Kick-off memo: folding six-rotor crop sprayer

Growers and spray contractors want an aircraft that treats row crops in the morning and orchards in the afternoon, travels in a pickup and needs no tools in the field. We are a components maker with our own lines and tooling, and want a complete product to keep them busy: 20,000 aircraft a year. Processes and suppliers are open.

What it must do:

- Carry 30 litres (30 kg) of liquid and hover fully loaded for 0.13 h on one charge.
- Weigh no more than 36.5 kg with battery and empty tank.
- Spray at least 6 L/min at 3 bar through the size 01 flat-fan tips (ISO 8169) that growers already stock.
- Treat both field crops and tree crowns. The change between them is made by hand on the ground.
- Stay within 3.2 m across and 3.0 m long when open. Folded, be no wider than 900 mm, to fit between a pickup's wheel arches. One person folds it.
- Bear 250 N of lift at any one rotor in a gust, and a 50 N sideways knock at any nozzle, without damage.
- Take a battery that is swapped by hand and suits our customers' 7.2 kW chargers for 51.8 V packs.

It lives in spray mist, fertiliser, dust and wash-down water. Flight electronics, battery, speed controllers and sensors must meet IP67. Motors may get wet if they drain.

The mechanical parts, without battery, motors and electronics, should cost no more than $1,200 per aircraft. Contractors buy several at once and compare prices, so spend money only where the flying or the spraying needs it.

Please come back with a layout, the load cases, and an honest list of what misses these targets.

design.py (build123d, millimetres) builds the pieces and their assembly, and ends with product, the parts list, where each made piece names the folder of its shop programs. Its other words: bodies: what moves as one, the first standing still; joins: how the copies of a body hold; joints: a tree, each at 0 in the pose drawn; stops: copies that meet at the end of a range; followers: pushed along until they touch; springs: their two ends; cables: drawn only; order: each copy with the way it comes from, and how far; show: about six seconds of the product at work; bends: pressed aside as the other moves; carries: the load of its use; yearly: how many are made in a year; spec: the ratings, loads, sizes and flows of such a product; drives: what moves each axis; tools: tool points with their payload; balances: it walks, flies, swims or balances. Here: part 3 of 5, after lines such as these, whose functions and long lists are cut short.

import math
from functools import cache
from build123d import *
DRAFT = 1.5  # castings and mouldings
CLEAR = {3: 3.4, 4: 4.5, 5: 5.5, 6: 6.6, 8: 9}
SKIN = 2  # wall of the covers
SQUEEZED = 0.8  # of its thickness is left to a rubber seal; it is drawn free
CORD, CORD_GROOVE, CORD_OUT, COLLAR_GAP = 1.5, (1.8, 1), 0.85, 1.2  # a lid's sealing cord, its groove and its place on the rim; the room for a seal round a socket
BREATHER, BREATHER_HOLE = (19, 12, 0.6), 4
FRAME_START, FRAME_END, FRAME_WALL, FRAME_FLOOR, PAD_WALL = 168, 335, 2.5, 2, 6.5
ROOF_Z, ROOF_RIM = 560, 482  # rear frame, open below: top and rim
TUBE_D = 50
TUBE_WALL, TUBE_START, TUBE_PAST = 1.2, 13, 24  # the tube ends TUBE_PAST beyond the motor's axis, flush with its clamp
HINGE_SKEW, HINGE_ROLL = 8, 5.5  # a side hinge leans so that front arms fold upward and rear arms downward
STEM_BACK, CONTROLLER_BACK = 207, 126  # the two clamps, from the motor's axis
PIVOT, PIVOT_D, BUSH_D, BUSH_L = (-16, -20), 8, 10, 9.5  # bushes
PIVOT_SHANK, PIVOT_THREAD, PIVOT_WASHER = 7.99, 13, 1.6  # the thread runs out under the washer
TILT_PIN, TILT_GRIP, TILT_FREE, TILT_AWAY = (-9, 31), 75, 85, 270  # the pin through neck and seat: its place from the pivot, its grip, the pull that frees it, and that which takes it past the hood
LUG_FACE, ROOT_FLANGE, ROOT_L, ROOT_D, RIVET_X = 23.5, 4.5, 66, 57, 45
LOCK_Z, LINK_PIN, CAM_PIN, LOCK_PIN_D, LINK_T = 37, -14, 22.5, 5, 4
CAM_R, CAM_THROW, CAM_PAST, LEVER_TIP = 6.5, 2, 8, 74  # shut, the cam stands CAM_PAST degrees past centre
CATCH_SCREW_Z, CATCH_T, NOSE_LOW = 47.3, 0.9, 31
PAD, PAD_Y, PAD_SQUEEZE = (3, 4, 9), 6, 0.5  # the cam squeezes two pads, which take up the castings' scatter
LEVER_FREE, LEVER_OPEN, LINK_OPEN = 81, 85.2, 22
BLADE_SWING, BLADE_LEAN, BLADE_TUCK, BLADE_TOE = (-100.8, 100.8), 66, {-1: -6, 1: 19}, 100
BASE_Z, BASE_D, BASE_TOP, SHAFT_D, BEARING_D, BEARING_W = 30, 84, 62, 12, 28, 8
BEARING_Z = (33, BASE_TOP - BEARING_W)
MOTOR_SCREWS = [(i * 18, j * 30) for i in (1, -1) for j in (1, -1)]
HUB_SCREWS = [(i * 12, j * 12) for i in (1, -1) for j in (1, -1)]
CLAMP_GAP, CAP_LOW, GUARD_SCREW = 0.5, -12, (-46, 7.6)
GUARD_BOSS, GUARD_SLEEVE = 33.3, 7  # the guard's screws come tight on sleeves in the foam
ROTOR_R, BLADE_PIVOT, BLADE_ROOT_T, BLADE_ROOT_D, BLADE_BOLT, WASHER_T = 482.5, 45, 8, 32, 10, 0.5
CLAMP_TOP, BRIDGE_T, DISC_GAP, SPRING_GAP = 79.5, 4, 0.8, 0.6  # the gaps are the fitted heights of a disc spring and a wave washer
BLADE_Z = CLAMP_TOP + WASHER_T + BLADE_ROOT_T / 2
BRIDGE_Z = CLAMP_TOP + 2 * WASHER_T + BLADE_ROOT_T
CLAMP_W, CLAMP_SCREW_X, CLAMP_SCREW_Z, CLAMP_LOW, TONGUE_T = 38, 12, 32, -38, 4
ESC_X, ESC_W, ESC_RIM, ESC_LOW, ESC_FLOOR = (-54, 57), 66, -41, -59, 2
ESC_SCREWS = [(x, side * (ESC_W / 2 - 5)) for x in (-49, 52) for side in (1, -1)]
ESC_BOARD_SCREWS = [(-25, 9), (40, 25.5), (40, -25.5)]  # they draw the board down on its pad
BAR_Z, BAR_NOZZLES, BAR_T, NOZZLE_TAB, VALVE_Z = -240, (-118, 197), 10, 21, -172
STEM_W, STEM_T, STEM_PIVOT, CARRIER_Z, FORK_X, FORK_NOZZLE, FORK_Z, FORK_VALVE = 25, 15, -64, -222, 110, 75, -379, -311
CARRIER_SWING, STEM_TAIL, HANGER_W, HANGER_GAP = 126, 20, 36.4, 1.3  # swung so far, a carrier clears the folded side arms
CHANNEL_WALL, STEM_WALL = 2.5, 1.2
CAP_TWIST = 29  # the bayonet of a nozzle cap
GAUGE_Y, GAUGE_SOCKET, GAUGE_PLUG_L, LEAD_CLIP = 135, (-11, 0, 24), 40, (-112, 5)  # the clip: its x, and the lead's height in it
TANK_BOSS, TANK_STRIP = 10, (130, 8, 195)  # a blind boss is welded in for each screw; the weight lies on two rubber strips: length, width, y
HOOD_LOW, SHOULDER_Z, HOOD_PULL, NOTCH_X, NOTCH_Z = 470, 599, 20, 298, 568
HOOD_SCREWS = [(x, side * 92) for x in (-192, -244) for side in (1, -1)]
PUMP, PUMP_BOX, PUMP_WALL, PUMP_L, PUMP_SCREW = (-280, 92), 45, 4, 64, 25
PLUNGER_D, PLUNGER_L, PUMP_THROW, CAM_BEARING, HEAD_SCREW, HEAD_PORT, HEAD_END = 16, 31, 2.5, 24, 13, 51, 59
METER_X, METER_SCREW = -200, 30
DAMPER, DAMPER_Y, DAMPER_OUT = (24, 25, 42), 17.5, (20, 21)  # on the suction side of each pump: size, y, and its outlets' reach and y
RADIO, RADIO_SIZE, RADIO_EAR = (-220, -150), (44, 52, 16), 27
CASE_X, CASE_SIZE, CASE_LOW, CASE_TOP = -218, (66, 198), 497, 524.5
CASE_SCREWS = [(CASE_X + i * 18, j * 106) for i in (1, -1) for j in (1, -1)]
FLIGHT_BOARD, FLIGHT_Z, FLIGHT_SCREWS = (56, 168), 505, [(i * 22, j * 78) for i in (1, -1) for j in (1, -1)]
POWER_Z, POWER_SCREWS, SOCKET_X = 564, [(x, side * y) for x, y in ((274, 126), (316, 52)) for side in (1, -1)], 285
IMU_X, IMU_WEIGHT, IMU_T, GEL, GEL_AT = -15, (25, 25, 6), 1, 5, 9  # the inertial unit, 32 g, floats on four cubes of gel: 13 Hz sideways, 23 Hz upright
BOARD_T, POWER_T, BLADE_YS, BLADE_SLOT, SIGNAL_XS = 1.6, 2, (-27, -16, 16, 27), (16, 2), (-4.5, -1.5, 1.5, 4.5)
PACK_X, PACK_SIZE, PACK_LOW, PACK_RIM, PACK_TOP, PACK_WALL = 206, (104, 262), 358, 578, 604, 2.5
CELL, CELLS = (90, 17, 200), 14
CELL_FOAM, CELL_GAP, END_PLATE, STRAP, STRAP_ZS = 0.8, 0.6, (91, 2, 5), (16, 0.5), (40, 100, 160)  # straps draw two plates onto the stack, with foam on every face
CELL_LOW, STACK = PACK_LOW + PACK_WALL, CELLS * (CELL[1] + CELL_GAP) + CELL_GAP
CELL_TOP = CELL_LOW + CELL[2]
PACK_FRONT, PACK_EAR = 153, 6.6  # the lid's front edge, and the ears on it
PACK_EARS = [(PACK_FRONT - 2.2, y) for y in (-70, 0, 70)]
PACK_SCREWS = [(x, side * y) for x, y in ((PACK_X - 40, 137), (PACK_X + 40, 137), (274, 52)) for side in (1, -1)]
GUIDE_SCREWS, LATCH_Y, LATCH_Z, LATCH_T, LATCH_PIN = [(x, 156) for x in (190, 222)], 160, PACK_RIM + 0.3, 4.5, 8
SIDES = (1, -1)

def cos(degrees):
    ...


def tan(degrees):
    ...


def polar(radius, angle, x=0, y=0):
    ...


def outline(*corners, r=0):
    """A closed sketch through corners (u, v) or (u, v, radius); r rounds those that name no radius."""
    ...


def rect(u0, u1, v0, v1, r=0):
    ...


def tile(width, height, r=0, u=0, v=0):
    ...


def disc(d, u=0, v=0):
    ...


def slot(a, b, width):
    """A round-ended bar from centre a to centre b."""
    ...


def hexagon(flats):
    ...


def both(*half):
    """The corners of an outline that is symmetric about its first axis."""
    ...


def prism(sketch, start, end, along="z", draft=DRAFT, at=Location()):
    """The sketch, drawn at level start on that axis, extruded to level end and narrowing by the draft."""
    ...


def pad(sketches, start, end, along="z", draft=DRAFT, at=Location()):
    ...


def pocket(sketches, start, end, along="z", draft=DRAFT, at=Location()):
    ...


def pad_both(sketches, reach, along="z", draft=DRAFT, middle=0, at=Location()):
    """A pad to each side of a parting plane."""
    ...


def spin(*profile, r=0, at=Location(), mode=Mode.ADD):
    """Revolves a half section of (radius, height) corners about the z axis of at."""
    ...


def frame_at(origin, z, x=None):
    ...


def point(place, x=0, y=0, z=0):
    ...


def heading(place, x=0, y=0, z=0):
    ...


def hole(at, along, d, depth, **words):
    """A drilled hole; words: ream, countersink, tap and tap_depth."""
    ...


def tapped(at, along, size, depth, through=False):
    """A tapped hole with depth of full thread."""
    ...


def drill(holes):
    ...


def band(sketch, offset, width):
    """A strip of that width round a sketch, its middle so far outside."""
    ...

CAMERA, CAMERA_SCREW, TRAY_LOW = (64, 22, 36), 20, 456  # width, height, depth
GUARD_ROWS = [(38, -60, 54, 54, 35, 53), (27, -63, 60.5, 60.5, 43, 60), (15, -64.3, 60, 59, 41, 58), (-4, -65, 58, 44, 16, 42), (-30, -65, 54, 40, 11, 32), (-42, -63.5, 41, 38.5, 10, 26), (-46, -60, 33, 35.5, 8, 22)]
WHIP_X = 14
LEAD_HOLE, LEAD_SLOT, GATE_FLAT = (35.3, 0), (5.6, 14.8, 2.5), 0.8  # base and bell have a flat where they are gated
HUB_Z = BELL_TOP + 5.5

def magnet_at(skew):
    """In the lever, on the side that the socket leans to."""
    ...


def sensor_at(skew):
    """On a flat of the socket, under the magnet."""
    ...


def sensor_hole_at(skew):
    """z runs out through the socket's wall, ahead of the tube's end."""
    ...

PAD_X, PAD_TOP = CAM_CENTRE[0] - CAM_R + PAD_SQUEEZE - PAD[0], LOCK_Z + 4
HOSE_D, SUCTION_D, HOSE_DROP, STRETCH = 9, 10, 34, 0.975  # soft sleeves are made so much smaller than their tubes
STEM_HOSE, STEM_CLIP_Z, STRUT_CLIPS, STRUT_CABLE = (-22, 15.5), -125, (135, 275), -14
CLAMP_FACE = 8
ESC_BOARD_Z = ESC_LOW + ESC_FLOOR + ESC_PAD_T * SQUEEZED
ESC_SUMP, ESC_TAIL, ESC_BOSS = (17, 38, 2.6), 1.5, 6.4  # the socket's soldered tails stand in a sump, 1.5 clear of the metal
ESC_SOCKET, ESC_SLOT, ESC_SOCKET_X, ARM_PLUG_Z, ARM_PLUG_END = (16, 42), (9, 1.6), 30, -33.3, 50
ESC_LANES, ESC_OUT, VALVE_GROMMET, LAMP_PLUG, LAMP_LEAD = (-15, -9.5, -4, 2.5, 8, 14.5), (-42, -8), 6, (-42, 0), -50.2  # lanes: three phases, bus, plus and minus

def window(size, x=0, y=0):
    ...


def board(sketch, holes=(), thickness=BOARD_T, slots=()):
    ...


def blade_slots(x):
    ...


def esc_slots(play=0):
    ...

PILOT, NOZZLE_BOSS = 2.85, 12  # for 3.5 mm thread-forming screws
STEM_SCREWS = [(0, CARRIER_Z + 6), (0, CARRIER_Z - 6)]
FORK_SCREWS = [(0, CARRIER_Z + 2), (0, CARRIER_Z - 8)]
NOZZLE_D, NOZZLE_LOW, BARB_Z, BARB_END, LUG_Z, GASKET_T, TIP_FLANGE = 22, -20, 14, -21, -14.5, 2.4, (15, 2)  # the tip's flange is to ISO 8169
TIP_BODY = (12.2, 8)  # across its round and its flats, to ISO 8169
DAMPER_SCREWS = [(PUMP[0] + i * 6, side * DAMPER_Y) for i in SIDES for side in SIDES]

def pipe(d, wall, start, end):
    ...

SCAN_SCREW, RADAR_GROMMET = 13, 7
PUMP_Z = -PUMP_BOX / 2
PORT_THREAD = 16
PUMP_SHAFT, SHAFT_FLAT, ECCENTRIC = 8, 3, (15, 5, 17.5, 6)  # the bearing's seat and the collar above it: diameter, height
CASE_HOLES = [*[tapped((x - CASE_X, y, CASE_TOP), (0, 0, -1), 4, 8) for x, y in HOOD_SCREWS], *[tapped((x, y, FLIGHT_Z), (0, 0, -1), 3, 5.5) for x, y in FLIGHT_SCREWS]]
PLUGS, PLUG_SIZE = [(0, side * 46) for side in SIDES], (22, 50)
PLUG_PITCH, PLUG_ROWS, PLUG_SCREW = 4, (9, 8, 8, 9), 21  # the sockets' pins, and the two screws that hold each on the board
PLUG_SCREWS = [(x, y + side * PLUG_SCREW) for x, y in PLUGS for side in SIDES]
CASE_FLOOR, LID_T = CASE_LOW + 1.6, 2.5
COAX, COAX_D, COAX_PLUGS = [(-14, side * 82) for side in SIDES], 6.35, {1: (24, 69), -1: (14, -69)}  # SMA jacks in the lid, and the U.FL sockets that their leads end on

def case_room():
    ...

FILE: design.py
def make_avionics_case(drilled=True):
    length, width = CASE_SIZE
    with BuildPart() as case:
        pad(tile(length, width, 6), CASE_LOW, CASE_TOP, draft=0.8)
        pocket(case_room(), CASE_TOP, CASE_FLOOR, draft=0.8)
        pocket(disc(BREATHER_HOLE), CASE_FLOOR, CASE_LOW - 1, draft=3)  # the barometer's static port; it looks down, out of the rotors' wash
        pocket([disc(3.1, x - CASE_X, y) for x, y in HOOD_SCREWS], CASE_TOP, CASE_TOP - 10, draft=0.8)
        pocket([disc(5.6, x - CASE_X + math.copysign(1, x - CASE_X), y + math.copysign(1, y)) for x, y in HOOD_SCREWS], CASE_LOW, CASE_TOP - 12.5)
        pad([tile(11, 16, 4, x - CASE_X, y - math.copysign(2.5, y)) for x, y in CASE_SCREWS], CASE_LOW + 3, CASE_LOW, draft=0)
        pad([disc(7, x, y) for x, y in FLIGHT_SCREWS], CASE_LOW + 1, FLIGHT_Z)
        pocket([disc(CLEAR[4], x - CASE_X, y) for x, y in CASE_SCREWS], CASE_LOW - 1, CASE_LOW + 4, draft=0)
        if drilled:
            drill(CASE_HOLES)
    return case.part


def make_avionics_lid():
    with BuildPart() as lid:
        pad(tile(CASE_SIZE[0] + 3, CASE_SIZE[1] + 3, 7), CASE_TOP, CASE_TOP + LID_T)
        pocket(band(case_room(), CORD_OUT, CORD_GROOVE[0]), CASE_TOP, CASE_TOP + CORD_GROOVE[1], draft=0)
        pad([*[tile(2, 30, 0, x) for x in range(-24, 25, 8)], *[tile(2.4, 164, 0, side * 30) for side in SIDES]], CASE_TOP + 2, CASE_TOP + 6, draft=2)
        pocket([*[window(PLUG_SIZE, x, y) for x, y in PLUGS], *[disc(COAX_D + 0.25, x, y) for x, y in COAX], *[disc(CLEAR[4], x - CASE_X, y) for x, y in HOOD_SCREWS]], CASE_TOP - 1, CASE_TOP + 3, draft=0)
    return lid.part


def make_flight_board():
    return board(tile(*FLIGHT_BOARD, 3), FLIGHT_SCREWS + PLUG_SCREWS)


def make_inertial_board():
    return board(tile(*IMU_WEIGHT[:2], 1), thickness=IMU_T)


def make_inertial_weight():
    with BuildPart() as weight:
        pad(tile(*IMU_WEIGHT[:2]), 0, IMU_WEIGHT[2], draft=0)
    return weight.part


POWER_PADS = 289, (78.5, 85.5, 92.5, 99.5, 106.5, 113.5)  # x, and each y on both sides
POWER_PLUGS = 277, (72, 85, 99, 112)  # sealed plugs: tail arm or rear camera, rear arm, feed to the avionics, pump
POWER_POLES, LEAD_PLUG, LEAD_PLUG_TOP = (6, 6, 8, 2), {2: (7.6, 6.8), 6: (12.4, 9.6), 8: (12.4, 11.6)}, 20  # poles; plan by poles; height when mated
POWER_PLAN = both((268, 134, 3), (299, 134, 3), (300, 65, 3), (323, 60, 3))
ARM_FUSE, ARM_FUSES = (8, 12, 5), ((284, 294, 304), 49)  # one for each arm, between the battery's socket and the pads: size; each x, and y on both sides


def make_power_board():
    return board(outline(*POWER_PLAN), POWER_SCREWS, POWER_T, blade_slots(SOCKET_X))


# ---------------------------------------------------------------- battery
PACK_DRAFT, RAIL_X, PACK_PLUG = 0.6, 22, (24, 76)
PACK_RIBS = [(-35, 7), (-9, 6), (9, 6), (35, 7)]  # x, width
LID_LIFT = 120  # every lead from the cells has a loop that lets the lid rise so far, to bolt the braids and plug the rest


def pack_plan(inset):
    """The lid's outline, with the beak that reaches over the power board."""
    half, side = PACK_SIZE[0] / 2 + 3 - inset, PACK_SIZE[1] / 2 + 12 - inset
    return outline(*both((PACK_FRONT + inset, side, 8 - inset), (PACK_X + half, side, 8 - inset), (PACK_X + half, 59 - inset, 4 + inset), (309 - inset, 53 - inset, 8 - inset)))


def pack_ears():
    return [slot((x, y), (PACK_FRONT - 1.5, y), PACK_EAR) for x, y in PACK_EARS]


def pack_room(top):
    room = prism(tile(PACK_SIZE[0] - 2 * PACK_WALL, PACK_SIZE[1] - 2 * PACK_WALL, 5.5, PACK_X), PACK_RIM, CELL_LOW, draft=PACK_DRAFT)
    return room & prism(tile(600, 600), CELL_LOW - 1, top, draft=0)

def make_pack_case():
    length, width = PACK_SIZE
    with BuildPart() as case:
        pad(tile(length, width, 9, PACK_X), PACK_RIM, PACK_LOW, draft=PACK_DRAFT)
        pad([pack_plan(-1), tile(24, 2 * (LATCH_Y - 9), 3, PACK_X), *pack_ears()], PACK_RIM, PACK_RIM - 4)  # the rim, with a tab for each latch
        pocket(window(PACK_PLUG, SOCKET_X), PACK_RIM, PACK_RIM - 5, draft=0.5)
        pocket(band(pack_plan(0), -PACK_WALL / 2, CORD_GROOVE[0]), PACK_RIM, PACK_RIM - CORD_GROOVE[1], draft=0)
        for i in SIDES:
            for j in SIDES:
                add(Solid.make_loft([(Pos(0, 0, z) * tile(t, 7, 0, PACK_X + i * RAIL_X, j * y)).wire() for z, t, y in ((PACK_RIM - 1, 4.4, width / 2 + 2), (PACK_LOW + 90, 2, width / 2 + 0.4))], True))  # rails
        for j in SIDES:
            for x, wide in PACK_RIBS:
                add(Solid.make_loft([(Pos(0, 0, z) * tile(t, 3, 0, PACK_X + x, j * (y + width / 2 - (PACK_RIM - z) * tan(PACK_DRAFT)))).wire() for z, t, y in ((PACK_RIM - 1, wide + 3.6, -0.3), (PACK_LOW + 1, wide, -0.4))], True))  # flat ribs down its ends
        feet = [(PACK_X + i * (length / 2 - 13), j * (width / 2 - 14)) for i in SIDES for j in SIDES] + [(PACK_X, 0)]
        pad([tile(18, 20, 5, x, y) for x, y in feet], PACK_LOW + 1, PACK_LOW - 11)
        add(pack_room(PACK_RIM + 1), mode=Mode.SUBTRACT)
        pocket([tile(12.5, 14.5, 2.5, x, y) for x, y in feet], PACK_LOW + PACK_WALL, PACK_LOW - 8.5)
        pocket([disc(CLEAR[3], x, y) for x, y in PACK_SCREWS + PACK_EARS], PACK_RIM + 1, PACK_RIM - 5, draft=0)
    return case.part


def make_end_plate():
    """Spreads the straps' pull over the last cell, and holds them clear of the cells' edges; it lies in x and z, from y = 0."""
    width, thick, corner = END_PLATE
    with BuildPart() as plate:
        pad(rect(-width / 2, width / 2, 0, CELL[2], corner), 0, thick, "y", 0)
    return plate.part


def make_strap():
    width, thick = STRAP
    length = STACK + 2 * END_PLATE[1]
    with BuildPart() as strap:
        pad(tile(END_PLATE[0] + 2 * thick, length + 2 * thick, thick), -width / 2, width / 2, draft=0)
        pocket(tile(END_PLATE[0], length), -width / 2, width / 2, draft=0)
    return strap.part


def make_potting():
    """Poured round the stack, it bonds it to all four walls, and so stiffens them."""
    with BuildPart() as potting:
        add(pack_room(CELL_TOP - 2))
        pocket([tile(CELL[0], STACK, 0, PACK_X), *[tile(*END_PLATE[:2], 0, PACK_X, side * (STACK + END_PLATE[1]) / 2) for side in SIDES]], CELL_LOW - 1, CELL_TOP, draft=0)
        add([Pos(PACK_X, 0, CELL_LOW + z) * make_strap() for z in STRAP_ZS], mode=Mode.SUBTRACT)
    return potting.part


HANDLE_AXLE, HANDLE_Z, HANDLE_Y, HANDLE_CLIP_Y, HANDLE_CLIP_SCREW = 6.8, PACK_TOP + 3.45, 62, 66.5, 8.5
HANDLE_SCREWS = [(PACK_X + i * HANDLE_CLIP_SCREW, j * HANDLE_CLIP_Y) for i in SIDES for j in SIDES]
FUSE_Y, FUSE_TOP, FUSE_EAR, FUSE_STUD = 96, 590, 40, (22, -14)
FUSE_SCREWS = [(PACK_X + side * FUSE_EAR, FUSE_Y) for side in SIDES]
PACK_BOARD, PACK_BOARD_Z, PACK_BOARD_SCREWS = (132, 94), 593.5, [*[(x, side * 42) for x in (-58, 60) for side in SIDES], (-24, -14), (4, 20), (34, -43)]  # three of the screws stand round the gap pad
PACK_BOARD_TAB = -46, 17, 62  # from, to, half width: room for the gate drivers and the precharge, and for copper round a screw
PACK_BOARD_X, PACK_PADS, BALANCE_X, BUTTON_PLUG, NTC_PLUG = 238, (-21, 32), -58, (-44, -40), (-44, 40)
GAP_PAD, GAP_PAD_AT, NTC_CELLS = (44, 58, 5), (242, -15), (3, 7)  # over the transistors, which stand under the board; the cells that carry a thermistor
BOARD_TOP, CLIP_T = PACK_BOARD_Z + POWER_T, 7
PACK_VENT_AT = Pos(PACK_X + 20, PACK_SIZE[1] / 2 + 12 - PACK_WALL, PACK_RIM) * Rot(DRAFT, 0, 0) * frame_at((0, 0, 12), (0, -1, 0))  # inside the lid's end wall
PACK_LID_HOLES = [*[tapped((x, y, PACK_RIM), (0, 0, 1), 3, 7) for x, y in PACK_SCREWS + PACK_EARS], *[tapped((PACK_BOARD_X + x, y, BOARD_TOP), (0, 0, 1), 3, 4.8) for x, y in PACK_BOARD_SCREWS],
                  *[tapped((x, y, FUSE_TOP), (0, 0, 1), 4, 8.2) for x, y in FUSE_SCREWS], *[tapped((x, y, PACK_TOP), (0, 0, -1), 3, 6) for x, y in HANDLE_SCREWS],
                  hole(point(PACK_VENT_AT, z=-PACK_WALL - 1), heading(PACK_VENT_AT, z=1), BREATHER_HOLE, PACK_WALL + 2)]


def make_pack_lid(drilled=True):
    """It is the heat sink of the battery's switch, and stands in the rotors' wash. All its tapped holes are blind."""
    with BuildPart() as lid:
        pad(pack_plan(0), PACK_RIM, PACK_TOP)
        pad([tile(84, 30, 5, PACK_X, side * 118) for side in SIDES], PACK_TOP - 1, PACK_TOP + 6, draft=20)  # bumpers
        pad(tile(36, 70, 5, 283), PACK_TOP - 1, PACK_TOP + 2)
        pad(pack_ears(), PACK_RIM, PACK_RIM + 11)
        pocket(pack_plan(PACK_WALL), PACK_RIM, PACK_TOP - PACK_WALL)
        pocket([tile(79, 25, 4, PACK_X, side * 118) for side in SIDES], PACK_TOP - PACK_WALL, PACK_TOP + 3.5, draft=20)
        pocket(tile(31, 65, 3, 283), PACK_TOP - PACK_WALL, PACK_TOP - 0.5, draft=3)
        pad(tile(GAP_PAD[0] + 1, GAP_PAD[1] + 1, 3, *GAP_PAD_AT), PACK_TOP - 1, BOARD_TOP + GAP_PAD[2] * SQUEEZED, draft=3)
        add([prism(slot((x, y), (x, y + math.copysign(6, y)), 7.2), PACK_TOP - 1, PACK_RIM, draft=1) & prism(pack_plan(1), PACK_RIM, PACK_TOP) for x, y in PACK_SCREWS])
        pad([disc(7, PACK_BOARD_X + x, y) for x, y in PACK_BOARD_SCREWS], PACK_TOP - 1, BOARD_TOP)
        pad([disc(8.6, x, y) for x, y in FUSE_SCREWS], PACK_TOP - 1, FUSE_TOP)
        pad([disc(7, x, y) for x, y in HANDLE_SCREWS], PACK_TOP - 1, PACK_TOP - 9.5)
        pocket(disc(12.2, *PACK_BUTTON), PACK_TOP + 1, PACK_TOP - 4, draft=0)
        if drilled:
            drill(PACK_LID_HOLES)
    return lid.part


PACK_BUTTON = (246, -84)


def make_handle_clip():
    """Bridges an end of the handle's axle."""
    with BuildPart() as clip:
        pad(tile(2 * HANDLE_CLIP_SCREW, 7.6), 0, 10)
        pad([disc(8, side * HANDLE_CLIP_SCREW) for side in SIDES], 0, CLIP_T)
        pocket([disc(6.4, side * HANDLE_CLIP_SCREW) for side in SIDES], CLIP_T, 11, draft=-1)
        pocket(slot((0, -5), (0, HANDLE_Z - PACK_TOP), HANDLE_AXLE + 0.3), -5, 5, "y", 0)
        pocket([disc(CLEAR[3], side * HANDLE_CLIP_SCREW) for side in SIDES], 0, CLIP_T, draft=0.5)
    return clip.part


def make_pack_handle():
    """A bail that lies flat on the lid; the origin is on its axle."""
    bail = outline((0, HANDLE_Y), (-50, HANDLE_Y, 14), (-50, -HANDLE_Y, 14), (0, -HANDLE_Y), (0, 12 - HANDLE_Y), (-36, 12 - HANDLE_Y, 6), (-36, HANDLE_Y - 12, 6), (0, HANDLE_Y - 12))
    with BuildPart() as handle:
        pad_both(bail, 3.25, draft=15)
        for side in SIDES:
            pad(disc(HANDLE_AXLE), side * (HANDLE_Y - 13), side * (HANDLE_CLIP_Y + 5), "y", 0)
    return handle.part


def make_pack_latch():
    """Turn button: its end at -y lies over a tab of the battery."""
    with BuildPart() as latch:
        pad(slot((0, -8), (0, 8), 16), 0, LATCH_T)
        pad(tile(2.6, 6, 1, 0, 12), LATCH_T - 1, LATCH_T + 9)
        pocket(disc(LATCH_PIN + 0.3), 0, LATCH_T, draft=0)
    return latch.part


def make_pack_board():
    x, y = (size / 2 for size in PACK_BOARD)
    start, end, wide = PACK_BOARD_TAB
    return board(outline(*both((-x, y), (start, y), (start, wide), (end, wide), (end, y), (x, y)), r=3), PACK_BOARD_SCREWS, POWER_T, blade_slots(SOCKET_X - PACK_BOARD_X))


def make_pack_guide():
    """Lies on the rear frame at +y; its tongue runs between two rails of the battery, whose rim stands on it."""
    top = PACK_RIM - 4
    with BuildPart() as guide:
        pad(rect(179, 233, 138.5, 168, 3), top, ROOF_Z)
        pad(tile(2 * RAIL_X - 5.4, 8.4, 1, PACK_X, 136.7), top, ROOF_Z - 30, draft=0.5)
        pocket([rect(182, 204.5, 141.5, 165, 2), rect(207.5, 230, 141.5, 165, 2)], top, ROOF_Z + 4)
        pocket(tile(2 * RAIL_X - 10, 4, 1, PACK_X, 136.7), top, ROOF_Z - 28, draft=0.5)
        pad(disc(11.6, PACK_X, LATCH_Y), ROOF_Z + 3, LATCH_Z, draft=0.5)  # the latch's post
        pad(disc(LATCH_PIN, PACK_X, LATCH_Y), LATCH_Z, LATCH_Z + LATCH_T + SPRING_GAP, draft=0.5)
        pocket(disc(PILOT, PACK_X, LATCH_Y), LATCH_Z + LATCH_T + SPRING_GAP, ROOF_Z + 9, draft=0.5)
        pocket(disc(6, PACK_X, LATCH_Y), ROOF_Z, ROOF_Z + 10)
        pocket([disc(CLEAR[4], x, y) for x, y in GUIDE_SCREWS], ROOF_Z - 1, ROOF_Z + 5, draft=0)
    return guide.part


# ---------------------------------------------------------------- standard parts and bought units
CAP_HEADS = {3: (5.5, 2.5), 4: (7, 3), 5: (8.5, 4), 6: (10, 5), 8: (13, 6)}  # diameter, key
BUTTON_HEADS = {3: (5.7, 1.65, 2), 4: (7.6, 2.2, 2.5), 5: (9.5, 2.75, 3), 6: (10.5, 3.3, 4), 8: (14, 4.4, 5)}  # diameter, height, key
LOCK_NUTS, THIN_NUTS = {5: (8, 4.7, 6.2), 8: (13, 6.8, 9.2)}, {COAX_D: (8, 1.8, 1.8), 10: (16, 5, 5), 12: (14, 2.5, 2.5)}  # flats, hexagon, height


# All metal screws that have no lock nut carry a thread-locking patch
def make_cap_screw(d, length):
    head, key = CAP_HEADS[d]
    with BuildPart() as screw:
        spin((0, d), (head / 2 - d / 12, d), (head / 2, d * 0.9), (head / 2, 0), (d / 2, 0), (d / 2, -length), (0, -length))
        pocket(hexagon(key), d, d * 0.45, draft=0)
    return screw.part


def make_button_screw(d, length):
    head, high, key = BUTTON_HEADS[d]
    with BuildPart() as screw:
        spin((0, high), (key * 0.65, high), (head * 0.45, high * 0.4), (head / 2, high * 0.15), (head / 2, 0), (d / 2, 0), (d / 2, -length), (0, -length))
        pocket(hexagon(key), high, high * 0.35, draft=0)
    return screw.part


def make_tapping_screw(d, length):
    with BuildPart() as screw:
        spin((0, d * 0.83), (d * 0.64, d * 0.83), (d * 0.94, d * 0.48), (d * 0.94, 0), (d / 2, 0), (d / 2, d * 0.8 - length), (d / 10, -length), (0, -length))
        pocket([tile(d, 0.8), tile(0.8, d)], d, d * 0.4, draft=0)
    return screw.part


def make_nut(d, series=LOCK_NUTS):
    flats, high, top = series[d]
    with BuildPart() as nut:
        pad(hexagon(flats), 0, high, draft=0)
        pad(disc(flats * 0.9), 0, top, draft=0)
        pocket(disc(d), 0, top, draft=0)
    return nut.part


def make_ring(bore, outside, high):
    with BuildPart() as ring:
        pipe(outside, (outside - bore) / 2, 0, high)
    return ring.part


def make_turned(*steps):
    """A round part from (diameter, from, to) lengths."""
    with BuildPart() as part:
        for d, start, end in steps:
            pad(disc(d), start, end, draft=0)
    return part.part


def make_disc_spring(outside=20, inside=10.2, thick=0.5, free=1.15):
    """DIN 2093 C 20, drawn free."""
    with BuildPart() as spring:
        spin((outside / 2, 0), (outside / 2, thick), (inside / 2, free), (inside / 2, free - thick))
    return spring.part


def make_wave_washer(outside=14, inside=8.2, thick=0.15):
    """Three waves, at the working height."""
    wave = (SPRING_GAP - thick) / 2
    edge = lambda d: Edge.make_spline([(*polar(d / 2, a), wave + wave * cos(3 * a)) for a in range(0, 360, 10)], periodic=True)
    with BuildPart() as washer:
        extrude(Face.make_surface_from_curves(edge(inside), edge(outside)), amount=thick, dir=(0, 0, 1))
    return washer.part


def make_bush():
    with BuildPart() as bush:
        spin((PIVOT_D / 2 + 0.01, 1), (7.5, 1), (7.5, 0), (BUSH_D / 2, 0), (BUSH_D / 2, 1 - BUSH_L), (PIVOT_D / 2 + 0.01, 1 - BUSH_L))
    return bush.part


EXTERNAL_CIRCLIP_T = 1  # ring thickness
EXTERNAL_CIRCLIP_LUG = 3.3  # height of the lugs, across the ring
EXTERNAL_CIRCLIP_B = 1.8  # ring's width opposite the gap
EXTERNAL_CIRCLIP_HOLE = 1.7  # plier holes
EXTERNAL_CIRCLIP_WIDE = 3.4  # width of a lug, along the ring
EXTERNAL_CIRCLIP_GROOVE = 11.5  # groove diameter
EXTERNAL_CIRCLIP_GAP = 3.3  # gap between the lugs, fitted


def make_external_circlip_ring():
    inner = EXTERNAL_CIRCLIP_GROOVE / 2  # it sits on the groove's floor
    across = EXTERNAL_CIRCLIP_GAP / 2 + EXTERNAL_CIRCLIP_WIDE / 2  # from the middle to a plier hole
    with BuildPart() as ring:
        with BuildSketch() as flat:
            with Locations((0, 0.2 * EXTERNAL_CIRCLIP_B)):
                Circle(inner + 0.8 * EXTERNAL_CIRCLIP_B)  # off centre: the ring thins towards its lugs
            with Locations((-across, -0.6 * inner), (across, -0.6 * inner)):
                Rectangle(EXTERNAL_CIRCLIP_WIDE, inner + EXTERNAL_CIRCLIP_LUG, align=(Align.CENTER, Align.MAX))
            Circle(inner + EXTERNAL_CIRCLIP_LUG, mode=Mode.INTERSECT)
            Circle(inner, mode=Mode.SUBTRACT)
            Rectangle(EXTERNAL_CIRCLIP_GAP, inner + 2 * EXTERNAL_CIRCLIP_LUG, align=(Align.CENTER, Align.MAX), mode=Mode.SUBTRACT)
            fillet(flat.vertices(), 0.15 * EXTERNAL_CIRCLIP_B)
            down = math.sqrt((inner + EXTERNAL_CIRCLIP_LUG - EXTERNAL_CIRCLIP_HOLE) ** 2 - across**2)
            with Locations((-across, -down), (across, -down)):
                Circle(EXTERNAL_CIRCLIP_HOLE / 2, mode=Mode.SUBTRACT)  # for the pliers
        extrude(amount=EXTERNAL_CIRCLIP_T)
    return ring.part


ROOT_SKIN = ROOT_D / 2 + 0.3 - (RIVET_X + 2) * tan(1)  # the root's radius at the rivets


def make_rivet():
    grip = ROOT_SKIN - TUBE_D / 2 + TUBE_WALL
    with BuildPart() as rivet:
        spin((0, 1.7), (2, 1.7), (4.2, 0.6), (4.2, 0), (2, 0), (2, -grip), (2.9, -grip - 1.6), (2.1, -grip - 4), (0, -grip - 4))
    return rivet.part


def make_o_ring():
    with BuildPart() as ring:
        Torus(PLUNGER_D / 2 + 0.8, 1)
    return ring.part


def make_standoff():
    length = SHOULDER_Z - SKIN - CASE_TOP - 2.5
    with BuildPart() as standoff:
        pad(hexagon(7), 0, length, draft=0)
        pad(disc(4), 0, -8, draft=0)
        pocket(disc(4), length, length - 10, draft=0)
    return standoff.part


def make_tank_boss():
    r = TANK_BOSS / 2
    with BuildPart() as boss:
        spin((2.5, -1), (r + 1.5, -1), (r + 1.5, 0), (r, 0), (r, 17, 1.5), (0, 17), (0, 14.5), (2.5, 14.5))
    return boss.part


HOSE_CLIP_Y = 11.5


def make_p_clip():
    with BuildPart() as clip:
        pad([rect(-6, HOSE_CLIP_Y, -1.2, 0), disc(HOSE_D + 2.8, HOSE_CLIP_Y, -6)], -5, 5, "x", 0)
        pocket(disc(HOSE_D + 0.4, HOSE_CLIP_Y, -6), -5, 5, "x", 0)
        pocket(disc(5.3), 1, -2, draft=0)
    return clip.part


def make_tip():
    with BuildPart() as tip:
        spin((2, 0), (TIP_FLANGE[0] / 2, 0), (TIP_FLANGE[0] / 2, -TIP_FLANGE[1]), (TIP_BODY[0] / 2, -TIP_FLANGE[1]), (TIP_BODY[0] / 2, -8, 1), (0.4, -8), (0.4, -6), (2, -5))
        pocket([tile(20, 4, 0, 0, side * (TIP_BODY[1] / 2 + 2)) for side in SIDES], -TIP_FLANGE[1], -9, draft=0)
        pocket(outline((-1.2, -8.1), (1.2, -8.1), (0, -6.4)), -7, 7, "x", 0)  # the slit that makes the fan
    return tip.part


VALVE_Y, VALVE_IN, VALVE_OUT = 12, (-5, 2), (15, -46)  # its inlet's x and z; its outlets' reach and z


def make_valve(hand=1):
    """Its ear lies on y = 0, with the screw at x = 5, z = 0."""
    with BuildPart() as valve:
        pad(rect(-11, 11, -12, 6, 3), 0, 2, "y", 0)
        pad(rect(-11, 11, 0, 23, 4), -9, -39, draft=0)
        pad(disc(16, 0, VALVE_Y), -39, -52, draft=0)
        pad(disc(7, VALVE_Y, VALVE_OUT[1]), -VALVE_OUT[0], VALVE_OUT[0], "x", 0)
        pad(disc(7, VALVE_IN[0], VALVE_Y), -9, VALVE_IN[1], draft=0)
        pocket(disc(3.8, 5), -1, 3, "y", 0)
        if hand < 0:
            mirror(about=Plane.XZ, mode=Mode.REPLACE)
    return valve.part


def make_cord(sketch, offset, z):
    with BuildPart() as seal:
        pad(band(sketch, offset, CORD), z, z + CORD, draft=0)
    return seal.part


def make_collar(length, width, low, top):
    """Seals a socket in its window."""
    thick = COLLAR_GAP / SQUEEZED
    with BuildPart() as collar:
        pad(band(tile(length, width, 3), thick / 2, thick), low, top, draft=0)
    return collar.part


def make_tilt_pin():
    # Its two balls, which stand out behind the neck, are not drawn
    with BuildPart() as pin:
        spin((0, 20), (3.5, 20, 0.6), (3.5, 17), (8, 17, 1.5), (8, 8, 1.5), (6, 8), (6, 0), (PIVOT_SHANK / 2, 0), (PIVOT_SHANK / 2, -TILT_GRIP - 6.8), (2.8, -TILT_GRIP - 8), (0, -TILT_GRIP - 8))
    return pin.part


def make_bumper():
    with BuildPart() as bumper:
        spin((0, 8), (4.2, 8, 2.5), (5, 0), (2.05, 0), (2.05, -4), (2.6, -4.3), (1.2, -7), (0, -7))
    return bumper.part


def make_lamp():
    with BuildPart() as lamp:
        pad(tile(15, 42, 4), 0, -7, draft=12)
    return lamp.part


def make_whip():
    with BuildPart() as whip:
        spin((0, 7), (5, 7), (5, 0), (6.5, 0), (5.3, -10), (5.3, -100, 4), (0, -100))
    return whip.part


def make_antenna():
    with BuildPart() as antenna:
        spin((0, 25), (18, 25, 3), (19, 0), (5, 0), (5, -10), (0, -10))
    return antenna.part


def make_sky_radar():
    with BuildPart() as radar:
        pad(tile(60, 58, 6), 0, 4, draft=20)
        pad(disc(10), 0, -10, draft=0)
    return radar.part


def make_camera():
    """Camera between two lamps; it looks along +x."""
    width, high, depth = CAMERA
    with BuildPart() as camera:
        pad(rect(-width / 2, width / 2, 0, high, 3), -6, depth - 6, "x", 0)
        pad(disc(13, 0, high / 2), 0, depth - 3, "x", 0)
        pocket([disc(13, side * 21, high / 2) for side in SIDES], depth - 6, depth - 9, "x", 25)
        pocket([disc(4, 0, side * CAMERA_SCREW) for side in SIDES], 0, 9, draft=0)
    return camera.part


SPIGOT = [(10, 0), (10, -8.2), (10.8, -8.4), (9.4, -12)]  # its barb passes right through the grommet


def make_grommet(hole_d, bore, wall, flange_d, flange, tight=0.1):
    """Its flange lies on z = 0, and its barb behind the wall."""
    r = hole_d / 2
    with BuildPart() as grommet:
        spin((bore / 2, flange), (flange_d / 2, flange), (flange_d / 2, 0), (r + tight, 0), (r + tight, -wall), (r + 0.7, -wall - 0.3), (r - 0.5, -wall - 2.5), (bore / 2, -wall - 2.5))
    return grommet.part


def make_lead_grommet():
    width, length, r = LEAD_SLOT
    with BuildPart() as grommet:
        pad(tile(width + 0.1, length + 0.1, r), 0, 4, draft=0)
        pad(tile(width + 2, length + 2, r + 1), 0, -1, draft=0)
        pocket(tile(width - 1.3, length - 1.3, 2), -1, 4, draft=0)
    return grommet.part


def make_vent_valve():
    with BuildPart() as valve:
        spin((0, -1.4), (8, -0.5), (8, 0), (1.55, 0), (1.55, 2.5), (2.1, 2.8), (1, 5), (0, 5))
    return valve.part


def make_gauge():
    with BuildPart() as gauge:
        spin((0, 32), (11, 32, 2), (11, 14), (25, 13, 2), (26, 0), *SPIGOT, (6, -12), (6, -350), (0, -350))
        with PolarLocations(26, 16):
            add(prism(disc(3), -1, 14, draft=0), mode=Mode.SUBTRACT)
        pocket(disc(8, 0, GAUGE_SOCKET[2]), GAUGE_SOCKET[0] - 1, GAUGE_SOCKET[0] + 6, "x", 0)
    return gauge.part


def make_gauge_plug():
    with BuildPart() as plug:
        spin((0, -6), (4, -6), (4, 0), (7.5, 0), (7.5, 18, 6), (3, GAUGE_PLUG_L), (0, GAUGE_PLUG_L), at=frame_at(GAUGE_SOCKET, (-1, 0, 0)))
    return plug.part


def make_lead_clip():
    with BuildPart() as clip:
        pad(disc(14), 0, 2, draft=0)
        pad(rect(-4, 4, 1, LEAD_CLIP[1] + 3.5, 1), -3, 3, "x", 0)
        pocket([disc(3.8, 0, LEAD_CLIP[1]), rect(-1.4, 1.4, LEAD_CLIP[1], 10)], -4, 4, "x", 0)
    return clip.part


def make_filter():
    with BuildPart() as strainer:
        spin((0, 20), (14, 20, 2), (16, 0), *SPIGOT, (9.4, -30), (0, -30))
        pad(disc(12, 0, 11), 0, 28, "x", 0)
    return strainer.part


METER_EAR, METER_Z, METER_IN, METER_OUT = 3.5, -32, -54, (-28, 10)


def make_flow_meter():
    with BuildPart() as meter:
        pad(tile(36, 44, 4, 2), 0, -42, draft=0)
        pad(slot((14, -METER_SCREW), (14, METER_SCREW), 10), 0, -METER_EAR, draft=0)
        pad(disc(12, -6), -42, METER_IN, draft=0)
        pad([disc(8, side * METER_OUT[1], METER_Z) for side in SIDES], 0, METER_OUT[0], "x", 0)
        pocket([disc(CLEAR[4], 14, side * METER_SCREW) for side in SIDES], 1, -4, draft=0)
    return meter.part


def make_pump_motor():
    with BuildPart() as motor:
        pad([slot((0, -PUMP_SCREW), (0, PUMP_SCREW), 10), disc(36)], 0, 3, draft=0)
        spin((0, 3), (18, 3), (18, 38, 3), (0, 38))
        pocket(disc(PUMP_SHAFT + 0.06), 0, 30, draft=0)
        pocket([disc(CLEAR[4], 0, side * PUMP_SCREW) for side in SIDES], 0, 3, draft=0)
    return motor.part


VALVE_L = 14.5


def make_check_valve(barb=7, bore=4.5):
    with BuildPart() as valve:
        pad(hexagon(12), 0, 5, draft=0)
        pad(disc(8), 0, -PORT_THREAD, draft=0)
        pad(disc(barb), 5, VALVE_L, draft=0)
        pocket(disc(bore), -PORT_THREAD, VALVE_L, draft=0)
    return valve.part


def make_damper(side=1):
    """Hangs under the deck. Its diaphragm evens the suction, so that a plunger has to speed up only its own short hose."""
    length, width, high = DAMPER
    with BuildPart() as damper:
        pad(tile(length, width, 4), 0, -high, draft=0)
        pad(disc(8.6, side * (DAMPER_OUT[1] - DAMPER_Y), PUMP_Z), -DAMPER_OUT[0], DAMPER_OUT[0], "x", 0)
        pad(disc(8.6, side * (METER_OUT[1] - DAMPER_Y), METER_Z), 0, DAMPER_OUT[0], "x", 0)
        pocket([disc(4, x - PUMP[0]) for x, _ in DAMPER_SCREWS[::2]], 0, -8, draft=0)
    return damper.part


def make_end_plug():
    """Shuts an end of a crankcase, which is packed with grease."""
    inside = PUMP_BOX - 2 * PUMP_WALL
    with BuildPart() as plug:
        pad(tile(PUMP_BOX, PUMP_BOX, 2), 0, 2, draft=0)
        pad(tile(inside + 0.1, inside + 0.1), 0, -4, draft=0)
        pocket(tile(inside - 3, inside - 3, 2), 0, -4, draft=0)
    return plug.part


def make_pump_shaft():
    tip = PUMP_Z - ECCENTRIC[1] / 2 - FRAME_FLOOR
    with BuildPart() as shaft:
        pad(disc(PUMP_SHAFT), 30, tip, draft=0)
        pocket(rect(-5, 5, SHAFT_FLAT, 5), tip, tip + 14, draft=0)
    return shaft.part


def make_set_screw(d, length):
    with BuildPart() as screw:
        spin((0, 0), (d / 2, 0), (d / 2, d * 0.12 - length), (d * 0.38, -length), (0, -length))
        pocket(hexagon(d / 2), 0, -d * 0.65, draft=0)
    return screw.part


def make_radio():
    length, width, high = RADIO_SIZE
    with BuildPart() as radio:
        pad(tile(length, width, 4), 0, high, draft=0)
        pad(slot((-RADIO_EAR, 0), (RADIO_EAR, 0), 10), 0, 3, draft=0)
        pocket([disc(CLEAR[4], side * RADIO_EAR) for side in SIDES], 0, 3, draft=0)
    return radio.part


def make_scan_motor():
    with BuildPart() as motor:
        pad(disc(36), 0, -14, draft=0)
        pocket(disc(5.06), -3, -14, draft=0)
        pocket([disc(3, 0, side * SCAN_SCREW) for side in SIDES], 0, -7, draft=0)
    return motor.part


def make_scanner():
    with BuildPart() as scanner:
        pad(tile(56, 14, 2), -17, -76, draft=0)
        pocket(disc(4.97), -17, -27, draft=0)
    return scanner.part


def make_block(length, width, low, top, r=2):
    with BuildPart() as unit:
        pad(tile(length, width, r), low, top, draft=0)
    return unit.part


HARNESS_TOP, HARNESS_KEYS = CASE_TOP + 4.5, {"right": 12, "left": -5}  # each plug has its key at another place


def harness_nose(side, play=0):
    return tile(PLUG_SIZE[0] - 5 + play, PLUG_SIZE[1] - 5 + play, 2) - tile(6 - play, 3 - play, 0, PLUG_SIZE[0] / 2 - 2.5, HARNESS_KEYS[side])


def make_harness_socket(side):
    with BuildPart() as socket:
        pad(tile(*PLUG_SIZE, 3), FLIGHT_Z + BOARD_T, HARNESS_TOP, draft=0)
        pocket(harness_nose(side, 0.2), HARNESS_TOP, HARNESS_TOP - 10, draft=0)
        pocket([disc(3, 0, way * PLUG_SCREW) for way in SIDES], FLIGHT_Z + BOARD_T, FLIGHT_Z + BOARD_T + 6, draft=0)
    return socket.part


def make_harness_plug(side):
    with BuildPart() as plug:
        pad(tile(*PLUG_SIZE, 3), HARNESS_TOP, HARNESS_TOP + 10, draft=0)
        pad(harness_nose(side), HARNESS_TOP, HARNESS_TOP - 9.5, draft=0)
        pad(tile(4, 12, 1, -PLUG_SIZE[0] / 2 - 1), HARNESS_TOP + 1, HARNESS_TOP + 8, draft=0)  # frees the latch
    return plug.part


def make_coax_jack():
    """Its flange, with the O-ring, lies under the lid."""
    with BuildPart() as jack:
        pad(hexagon(9.5), 0, -2, draft=0)
        pad(disc(5), -2, -7, draft=0)
        pad(disc(COAX_D), 0, 11, draft=0)
    return jack.part


def make_breather():
    """Its adhesive ring lies on z = 0; the membrane passes air and stops water."""
    outside, free, high = BREATHER
    with BuildPart() as breather:
        spin((free / 2, 0), (outside / 2, 0), (outside / 2, high), (0, high), (0, high / 2), (free / 2, high / 2))
    return breather.part


def lead_nose(poles, play=0):
    """One corner is cut off, as a key."""
    x, y = (size / 2 - 1 + play for size in LEAD_PLUG[poles])
    return outline((-x, -y), (x, -y), (x, y - 1.5), (x - 1.5, y), (-x, y), r=0.5)


def make_lead_socket(poles):
    with BuildPart() as socket:
        pad(tile(*LEAD_PLUG[poles], 1.5), 0, LEAD_PLUG_TOP - 6, draft=0)
        pocket(lead_nose(poles, 0.05), LEAD_PLUG_TOP - 6, 3, draft=0)
    return socket.part


def make_lead_plug(poles):
    with BuildPart() as plug:
        pad(tile(*LEAD_PLUG[poles], 1.5), LEAD_PLUG_TOP - 6, LEAD_PLUG_TOP, draft=0)
        pad(lead_nose(poles), LEAD_PLUG_TOP - 6, 3.5, draft=0)
    return plug.part


def arm_nose(side, play=0):
    """In (y, z); the supply's plug has its upper corner cut off, the motor's its lower one."""
    y0, y1, low, top = 2 - play, 17 + play, ARM_PLUG_Z - 3 - play, ARM_PLUG_Z + 3 + play
    corners = ((y0, low), (y1, low), (y1, top - 2.5), (y1 - 2.5, top), (y0, top)) if side > 0 else ((y0, low), (y1 - 2.5, low), (y1, low + 2.5), (y1, top), (y0, top))
    return outline(*[(side * y, z) for y, z in corners])


def make_arm_socket():
    """Stands on the controller's board, with its mouths toward the motor."""
    mouth = ESC_SOCKET_X + ESC_SOCKET[0] / 2
    with BuildPart() as socket:
        pad(tile(*ESC_SOCKET, 3, ESC_SOCKET_X), ESC_BOARD_Z + POWER_T, ARM_PLUG_Z + 4.5, draft=0)
        pad(esc_slots(0.4), ESC_BOARD_Z + POWER_T, ESC_BOARD_Z - ESC_TAIL, draft=0)
        pocket([arm_nose(side, 0.1) for side in SIDES], mouth, mouth - 10, "x", 0)
    return socket.part


def make_arm_plug(side):
    """Slim enough to be drawn through beam, grommet and tube."""
    mouth = ESC_SOCKET_X + ESC_SOCKET[0] / 2
    with BuildPart() as plug:
        pad(tile(18, 8.6, 2, side * 9.5, ARM_PLUG_Z), mouth, ARM_PLUG_END, "x", 0)
        pad(arm_nose(side), mouth, mouth - 9, "x", 0)
    return plug.part


SOCKET_TOP, BLADES = 572, [tile(14, 3, 0, 0, y) for y in BLADE_YS]
SIGNAL_TONGUE, GUIDE_PIN = tile(12, 4), 33


def make_pack_socket():
    with BuildPart() as socket:
        pad(tile(*PACK_PLUG, 3), POWER_Z + POWER_T, SOCKET_TOP, draft=0)
        pad([*BLADES, SIGNAL_TONGUE], SOCKET_TOP, SOCKET_TOP + 12, draft=0)
        for side in SIDES:
            spin((0, SOCKET_TOP), (2.5, SOCKET_TOP), (2.5, SOCKET_TOP + 14), (0.8, SOCKET_TOP + 18), (0, SOCKET_TOP + 18), at=Pos(0, side * GUIDE_PIN))  # they find the plug before the blades do
    return socket.part


def make_fuse():
    with BuildPart() as fuse:
        pad(tile(2 * FUSE_EAR - 10, 22, 2), 0, FUSE_STUD[1] + 2, draft=0)
        pad([Pos(side * FUSE_STUD[0], 0) * hexagon(10) for side in SIDES], 0, FUSE_STUD[1] - 5, draft=0)  # studs with their nuts, for the braids' ring lugs
        pad(slot((-FUSE_EAR, 0), (FUSE_EAR, 0), 10), 0, -3, draft=0)
        pocket([disc(CLEAR[4], side * FUSE_EAR) for side in SIDES], 0, -3, draft=0)
    return fuse.part


def make_pack_plug():
    with BuildPart() as plug:
        pad(tile(*PACK_PLUG, 3), SOCKET_TOP + 0.3, PACK_BOARD_Z, draft=0)
        pocket([*BLADES, SIGNAL_TONGUE], SOCKET_TOP, SOCKET_TOP + 13, draft=0)
        for side in SIDES:
            spin((0, SOCKET_TOP), (3.8, SOCKET_TOP), (2.6, SOCKET_TOP + 2), (2.6, SOCKET_TOP + 19), (0, SOCKET_TOP + 19), at=Pos(0, side * GUIDE_PIN), mode=Mode.SUBTRACT)
    return plug.part


# ---------------------------------------------------------------- where each copy stands, what holds it, and the order of assembly
PLACES, ARMS, BODIES, JOINS, JOINTS, STOPS, DRIVES, ORDER = {}, {}, {"frame": []}, [], [], [], [], []
FOLLOWERS, SPRINGS, BENDS, CABLES = [], [], [], []
X, Y, Z = (1, 0, 0), (0, 1, 0), (0, 0, 1)
DOWN = (0, 0, -1)


def copy(piece, place, body):
    PLACES.setdefault(piece, []).append(place)
    name = f"{piece}-{len(PLACES[piece])}"
    BODIES.setdefault(body, []).append(name)
    return name


class Bench:
    """Steps of assembly for pieces that are placed in one frame of reference and belong to one body."""

    def __init__(self, place=Location(), body="frame", steps=None):
        self.place, self.body, self.steps = place, body, [] if steps is None else steps

    def at(self, place=None, body=None):
        return Bench(self.place if place is None else place, body or self.body, self.steps)

    def step(self, names, way, travel, **words):
        if isinstance(way, list):
            words["path"] = [tuple(Vector(heading(self.place, *move)) * Vector(move).length) for move in way]
        elif way:
            words.update({"from": heading(self.place, *way), "travel": travel})
        self.steps.append({"put": names, **words})

    def put(self, piece, way=None, travel=60, at=Location(), join=None, body=None, **words):
        name = copy(piece, self.place * at, body or self.body)
        self.step([name], way, travel, **words)
        if join:
            JOINS.append([name, *join])
        return name

    def drive(self, piece, spots, way, travel=None, join=None, path=None):
        """Screws, nuts and pins: each stands at its spot with its z along way, and comes from there."""
        names = [copy(piece, self.place * frame_at(spot, way), self.body) for spot in spots]
        self.step(names, path or way, travel or float(piece.rpartition("x")[2]) + 5)
        JOINS.extend([name, *join] for name in names if join)
        return names

    def unit(self, pieces, bodies, at, way, travel):
        """The two parts of a bought unit."""
        names = [copy(piece, self.place * at, body) for piece, body in zip(pieces, bodies)]
        self.step(names, way, travel)
        return names

    def mount(self, name, bench, way=None, travel=60, **words):
        """What was built aside on another bench."""
        self.steps.append({"group": name, "steps": bench.steps})
        self.step(["@" + name], way, travel, **words)


def hinge(name, on, moves, place, at, axis, **words):
    JOINTS.append({"name": name, "type": "hinge", "on": on, "moves": moves, "at": point(place, *at), "axis": heading(place, *axis), **words})


def stop(joint, at, *between):
    STOPS.append({"joint": joint, "at": at, "between": list(between)})

def level(spots, z):
    return [(x, y, z) for x, y in spots]


def build_motor(name, place, arm, azimuth):
    motor, rotor = Bench(place, arm), Bench(place * Rot(0, 0, azimuth), f"{name} rotor")
    base = motor.put("Motor base")
    motor.put("Lead grommet", DOWN, 10, Pos(*LEAD_HOLE, BASE_Z), (base, "press"))
    stator = motor.put("Stator", Z, 35, join=(base, "glue"))
    bell = rotor.put("Bell")
    shaft = rotor.put("Motor shaft", Z, 45, join=(bell, "press"))
    magnets = rotor.put("Magnet ring", DOWN, 40, join=(bell, "glue"))
    for z, way in zip(BEARING_Z, (DOWN, Z)):
        inner, outer = motor.unit(("Motor bearing inner", "Motor bearing outer"), (rotor.body, arm), Pos(0, 0, z), way, 15)
        JOINS.extend([[outer, base, "press"], [inner, shaft, "press"]])  # the inner ring is a push fit, kept by hub and circlip
    motor.mount(f"{name} bell", rotor, Z, 45)
    motor.put("Circlip", DOWN, 10, Pos(0, 0, BEARING_Z[0] - 1), (shaft, "snap"), rotor.body)
    hinge(f"{name} rotor", arm, rotor.body, place, (0, 0, BASE_TOP), Z)
    DRIVES.append({"joint": f"{name} rotor", "by": [stator, magnets], "rated": 6, "peak": 11, "speed": 17700})
    return motor


def fit_pod(bench, name, place, tube, azimuth, whip):
    """Guard and clamp slide on the tube and are pinned to it; the motor's screws then close the clamp."""
    pod, fitted = Bench(place, bench.body), bench.at(place)
    guard = pod.put("Motor guard")
    if whip:
        pod.put("Radio whip", DOWN, 15, Pos(WHIP_X, 0, GUARD_ROWS[-1][0]), (guard, "glue"))
    pod.put("Motor cap", Z, 80, join=(tube, "clamp"))
    pod.put("Motor saddle", Z, 60, join=(tube, "clamp"))
    fitted.mount(f"{name} pod", pod, X, 100)
    for side in SIDES:
        fitted.drive("Guard sleeve", [(GUARD_SCREW[0], side * GUARD_BOSS, GUARD_SCREW[1])], (0, side, 0), 30)
        fitted.drive("Button screw M4x20", [(GUARD_SCREW[0], side * (GUARD_BOSS + GUARD_SLEEVE), GUARD_SCREW[1])], (0, side, 0), 30)
    fitted.mount(f"{name} motor", build_motor(name, place, bench.body, azimuth), Z, 30)
    fitted.drive("Cap screw M5x50", level(MOTOR_SCREWS, CAP_LOW), DOWN, 90)


def fit_propeller(bench, name, place, hand):
    hub = bench.at(place, f"{name} rotor")
    clamp = hub.put("Blade clamp", Z, 25)
    hub.drive("Button screw M4x12", level(HUB_SCREWS, HUB_Z), Z)
    for k, turn in (("a", 0), ("b", 180)):
        pivot = hub.at(place * Rot(0, 0, turn) * Pos(BLADE_PIVOT, 0, 0))
        washer = pivot.put("Blade washer", Z, 20, Pos(0, 0, CLAMP_TOP))
        blade = pivot.put("Blade CCW" if hand > 0 else "Blade CW", Z, 30, Pos(0, 0, BLADE_Z), body=f"{name} blade {k}")
        pivot.put("Blade washer", Z, 20, Pos(0, 0, BRIDGE_Z - WASHER_T))
        hinge(f"{name} blade {k}", hub.body, f"{name} blade {k}", pivot.place, (0, 0, BLADE_Z), Z, range=BLADE_SWING, holds_by=[washer, blade])
        for end in BLADE_SWING:
            stop(f"{name} blade {k}", end, blade, clamp)
    hub.put("Blade bridge", Z, 20)
    hub.drive("Disc spring", [(side * BLADE_PIVOT, 0, BRIDGE_Z + BRIDGE_T) for side in SIDES], Z, 10)
    hub.drive("Blade bolt", [(side * BLADE_PIVOT, 0, BRIDGE_Z + BRIDGE_T + DISC_GAP) for side in SIDES], Z, 30)


def build_controller(place, arm):
    esc, circuit = Bench(place, arm), Bench(place, arm)
    case = esc.put("Controller case")
    esc.put("Thermal pad", Z, 25, Pos(0, 0, ESC_LOW + ESC_FLOOR), (case, "glue"))
    bare = circuit.put("Controller board", at=Pos(0, 0, ESC_BOARD_Z))
    socket = circuit.put("Controller socket", Z, 10, join=(bare, "solder"))
    circuit.put("Socket seal", Z, 20, Pos(ESC_SOCKET_X, 0, 0), (socket, "glue"))
    esc.mount(bare.lower(), circuit, Z, 25)
    esc.drive("Button screw M3x6", level(ESC_BOARD_SCREWS, ESC_BOARD_Z + POWER_T), Z, 25)
    esc.put("Controller seal", Z, 20)
    lid = esc.put("Controller lid", Z, 20)
    esc.put("Valve grommet", Z, 10, Pos(*ESC_OUT, CLAMP_LOW), (lid, "snap"))
    esc.drive("Button screw M3x8", level(ESC_SCREWS, CLAMP_LOW), Z)
    esc.put("Arm lamp", DOWN, 20, Pos(-45, 0, ESC_LOW), (case, "glue"))
    for plug in ("Supply plug", "Motor plug"):
        esc.put(plug, X, 12)
    return esc


def hang(bench, place, tube, name, load):
    """Clamps what was built on another bench under the tube."""
    clamp = bench.at(place)
    clamp.put("Clamp half", Y, 40, join=(tube, "clamp"))
    clamp.mount(name, load, [(0, -3, 0), (0, 0, -60)])
    clamp.put("Clamp half", (0, -1, 0), 40, Rot(0, 0, 180), (tube, "clamp"))
    for side in SIDES:
        clamp.drive("Button screw M4x16", [(side * CLAMP_SCREW_X, side * CLAMP_FACE, s * CLAMP_SCREW_Z) for s in SIDES], (0, side, 0))


def fit_nozzle(bench, x, z, way, side):
    """way: along the bar, away from the stem; side: where the channel is open."""
    nozzle = Bench(bench.place * Pos(x, 0, z) * Rot(0, 0, 90 - 90 * way), bench.body)
    body = nozzle.put("Nozzle body")
    cap = Bench(nozzle.place, bench.body)
    JOINS.append([cap.put("Nozzle cap"), body, "snap"])
    cap.put("Nozzle tip", Z, 25, Pos(0, 0, NOZZLE_LOW - GASKET_T))
    cap.put("Nozzle gasket", Z, 20, Pos(0, 0, NOZZLE_LOW - GASKET_T))
    nozzle.mount(f"{body.lower()} cap", cap, DOWN, 30, turn={"at": point(nozzle.place), "axis": heading(nozzle.place, z=1), "angle": CAP_TWIST})
    bench.mount(body.lower(), nozzle, (0, side, 0), 40)
    bench.drive("Tapping screw 3.5x13", [(x - way * NOZZLE_TAB, side * TONGUE_T / 2, z)], (0, side, 0))


def fit_valve(bench, z, half, side):
    bench.put("Valve" if side > 0 else "Valve left", (0, side, 0), 30, Pos(0, side * half, z))
    bench.drive("Tapping screw 3.5x13", [(5, side * (half + 2), z)], (0, side, 0), 30)


def build_spray_bar(place, arm, hand):
    bar = Bench(place, arm)
    bar.put("Spray bar left" if hand > 0 else "Spray bar right")
    for x, way in zip(BAR_NOZZLES, (-1, 1)):
        fit_nozzle(bar, x, BAR_Z, way, hand)
    fit_valve(bar, VALVE_Z, BAR_T, hand)
    return bar


def build_carrier(name, place, arm):
    carrier = Bench(place, f"{name} carrier")
    carrier.put("Carrier beam")
    stem = carrier.put("Carrier stem", Y, 30)
    carrier.drive("Tapping screw 3.5x13", [(x, STEM_WALL - STEM_T / 2, z) for x, z in STEM_SCREWS], Y, 35)
    carrier.put("Stem clip", Z, 100, Pos(0, 0, STEM_CLIP_Z), (stem, "press"))
    for side in SIDES:
        fork = carrier.at(place * Pos(side * FORK_X, 0, 0))
        fork.put("Carrier fork", Y, 30)
        fork.drive("Tapping screw 3.5x13", [(x, CHANNEL_WALL - STEM_T / 2, z) for x, z in FORK_SCREWS], Y, 25)
        for way in SIDES:
            fit_nozzle(fork, way * FORK_NOZZLE, FORK_Z, way, 1)
        fit_valve(fork, FORK_VALVE, STEM_T / 2, 1)
    washers = [carrier.drive("Friction washer", [(side * STEM_W / 2, 0, STEM_PIVOT)], (side, 0, 0), 10, (stem, "glue"))[0] for side in SIDES]
    fixed = carrier.at(body=arm)
    hanger = fixed.put("Carrier hanger", Z, 40)
    cheek = HANGER_W / 2 - (CLAMP_LOW - STEM_PIVOT - 4.5) * tan(0.5)
    fixed.drive("Button screw M5x45", [(cheek, 0, STEM_PIVOT)], X)
    fixed.drive("Lock nut M5", [(-cheek, 0, STEM_PIVOT)], (-1, 0, 0), 15)
    hinge(f"{name} carrier", arm, carrier.body, place, (0, 0, STEM_PIVOT), X, range=(0, CARRIER_SWING), holds_by=[washers[0], hanger])
    for end in (0, CARRIER_SWING):
        stop(f"{name} carrier", end, stem, hanger)
    return carrier


def fit_lock(bench, name, seat, root, pads, on, skew=0):
    lock = Bench(bench.place, f"{name} lever")
    lever = lock.put("Lock lever")
    lock.put("Lock magnet", DOWN, 10, Pos(magnet_at(skew)), (lever, "glue"))
    link = lock.put("Lock link", DOWN, 20, body=f"{name} link")
    lock.drive("Lock pin", [(CAM_PIN, -8, LOCK_Z)], Y, 25, (lever, "press"))
    catch = lock.put("Lock catch", X, 15)
    lock.drive("Button screw M3x6", [(LEVER_TIP + CATCH_T, 0, CATCH_SCREW_Z)], X)
    bench.mount(f"{name} lock", lock, [(3, 0, 0), (0, 0, 30)])
    bench.at(body=on).drive("Lock pin", [(LINK_PIN, -8, LOCK_Z)], Y, 25, (seat, "press"))
    hinge(f"{name} link", on, f"{name} link", bench.place, (LINK_PIN, 0, LOCK_Z), (0, -1, 0), range=(0, LINK_OPEN), after={f"{name} lever": LEVER_FREE}, holds_by="hand")
    hinge(f"{name} lever", f"{name} link", lock.body, bench.place, (CAM_PIN, 0, LOCK_Z), (0, -1, 0), range=(0, LEVER_OPEN), holds_by=[catch, link])
    stop(f"{name} link", 0, link, root)
    stop(f"{name} link", LINK_OPEN, link, seat)
    stop(f"{name} lever", 0, lever, link)
    stop(f"{name} lever", LEVER_OPEN, lever, root)
    BENDS.extend([[catch, link], *[[cushion, lever] for cushion in pads]])
    return lever


def build_arm(name, seat_at, skew, tube_at, reach, clips, hand, azimuth, spray, whip=False):
    """Everything that folds."""
    arm, socket = Bench(seat_at, f"{name} arm"), seat_at * Rot(0, 0, skew)
    root = arm.put({0: "Arm root", HINGE_SKEW: "Arm root left", -HINGE_SKEW: "Arm root right"}[skew])
    for side in SIDES:
        arm.drive("Pivot bush", [(PIVOT[0], side * LUG_FACE, PIVOT[1])], (0, side, 0), 15, (root, "press"))
    pads = [arm.put("Lock pad", X, 15, Pos(PAD_X + PAD[0] / 2, side * PAD_Y, PAD_TOP), (root, "glue")) for side in SIDES]
    arm.at(seat_at * sensor_at(skew)).put("Lock sensor", Z, 15, join=(root, "glue"))
    arm.at(seat_at * sensor_hole_at(skew)).put("Sensor grommet", Z, 8, Pos(0, 0, ROOT_D / 2 + 0.1), (root, "snap"))
    tube = arm.at(socket).put(f"Long tube {name}" if skew else "Short tube", X, 70, join=(root, "glue"))
    for side in SIDES:
        arm.at(socket).drive("Rivet", [(RIVET_X, side * ROOT_SKIN, 0)], (0, side, 0), 15)
    along = arm.at(tube_at)
    for x in clips:
        along.put("Hose clip", X, reach + 30 - x, Pos(x, 0, 0), (tube, "press"))
    motor_at = tube_at * Pos(reach, 0, 0)
    fit_pod(arm, name, motor_at, tube, azimuth, whip)
    esc_at = motor_at * Pos(-CONTROLLER_BACK, 0, 0)
    hang(arm, esc_at, tube, f"{name} controller", build_controller(esc_at, arm.body))
    hang(arm, motor_at * Pos(-STEM_BACK, 0, 0), tube, f"{name} spray gear", spray)
    fit_propeller(arm, name, motor_at * Rot(0, 0, azimuth), hand)
    return arm, root, tube, pads
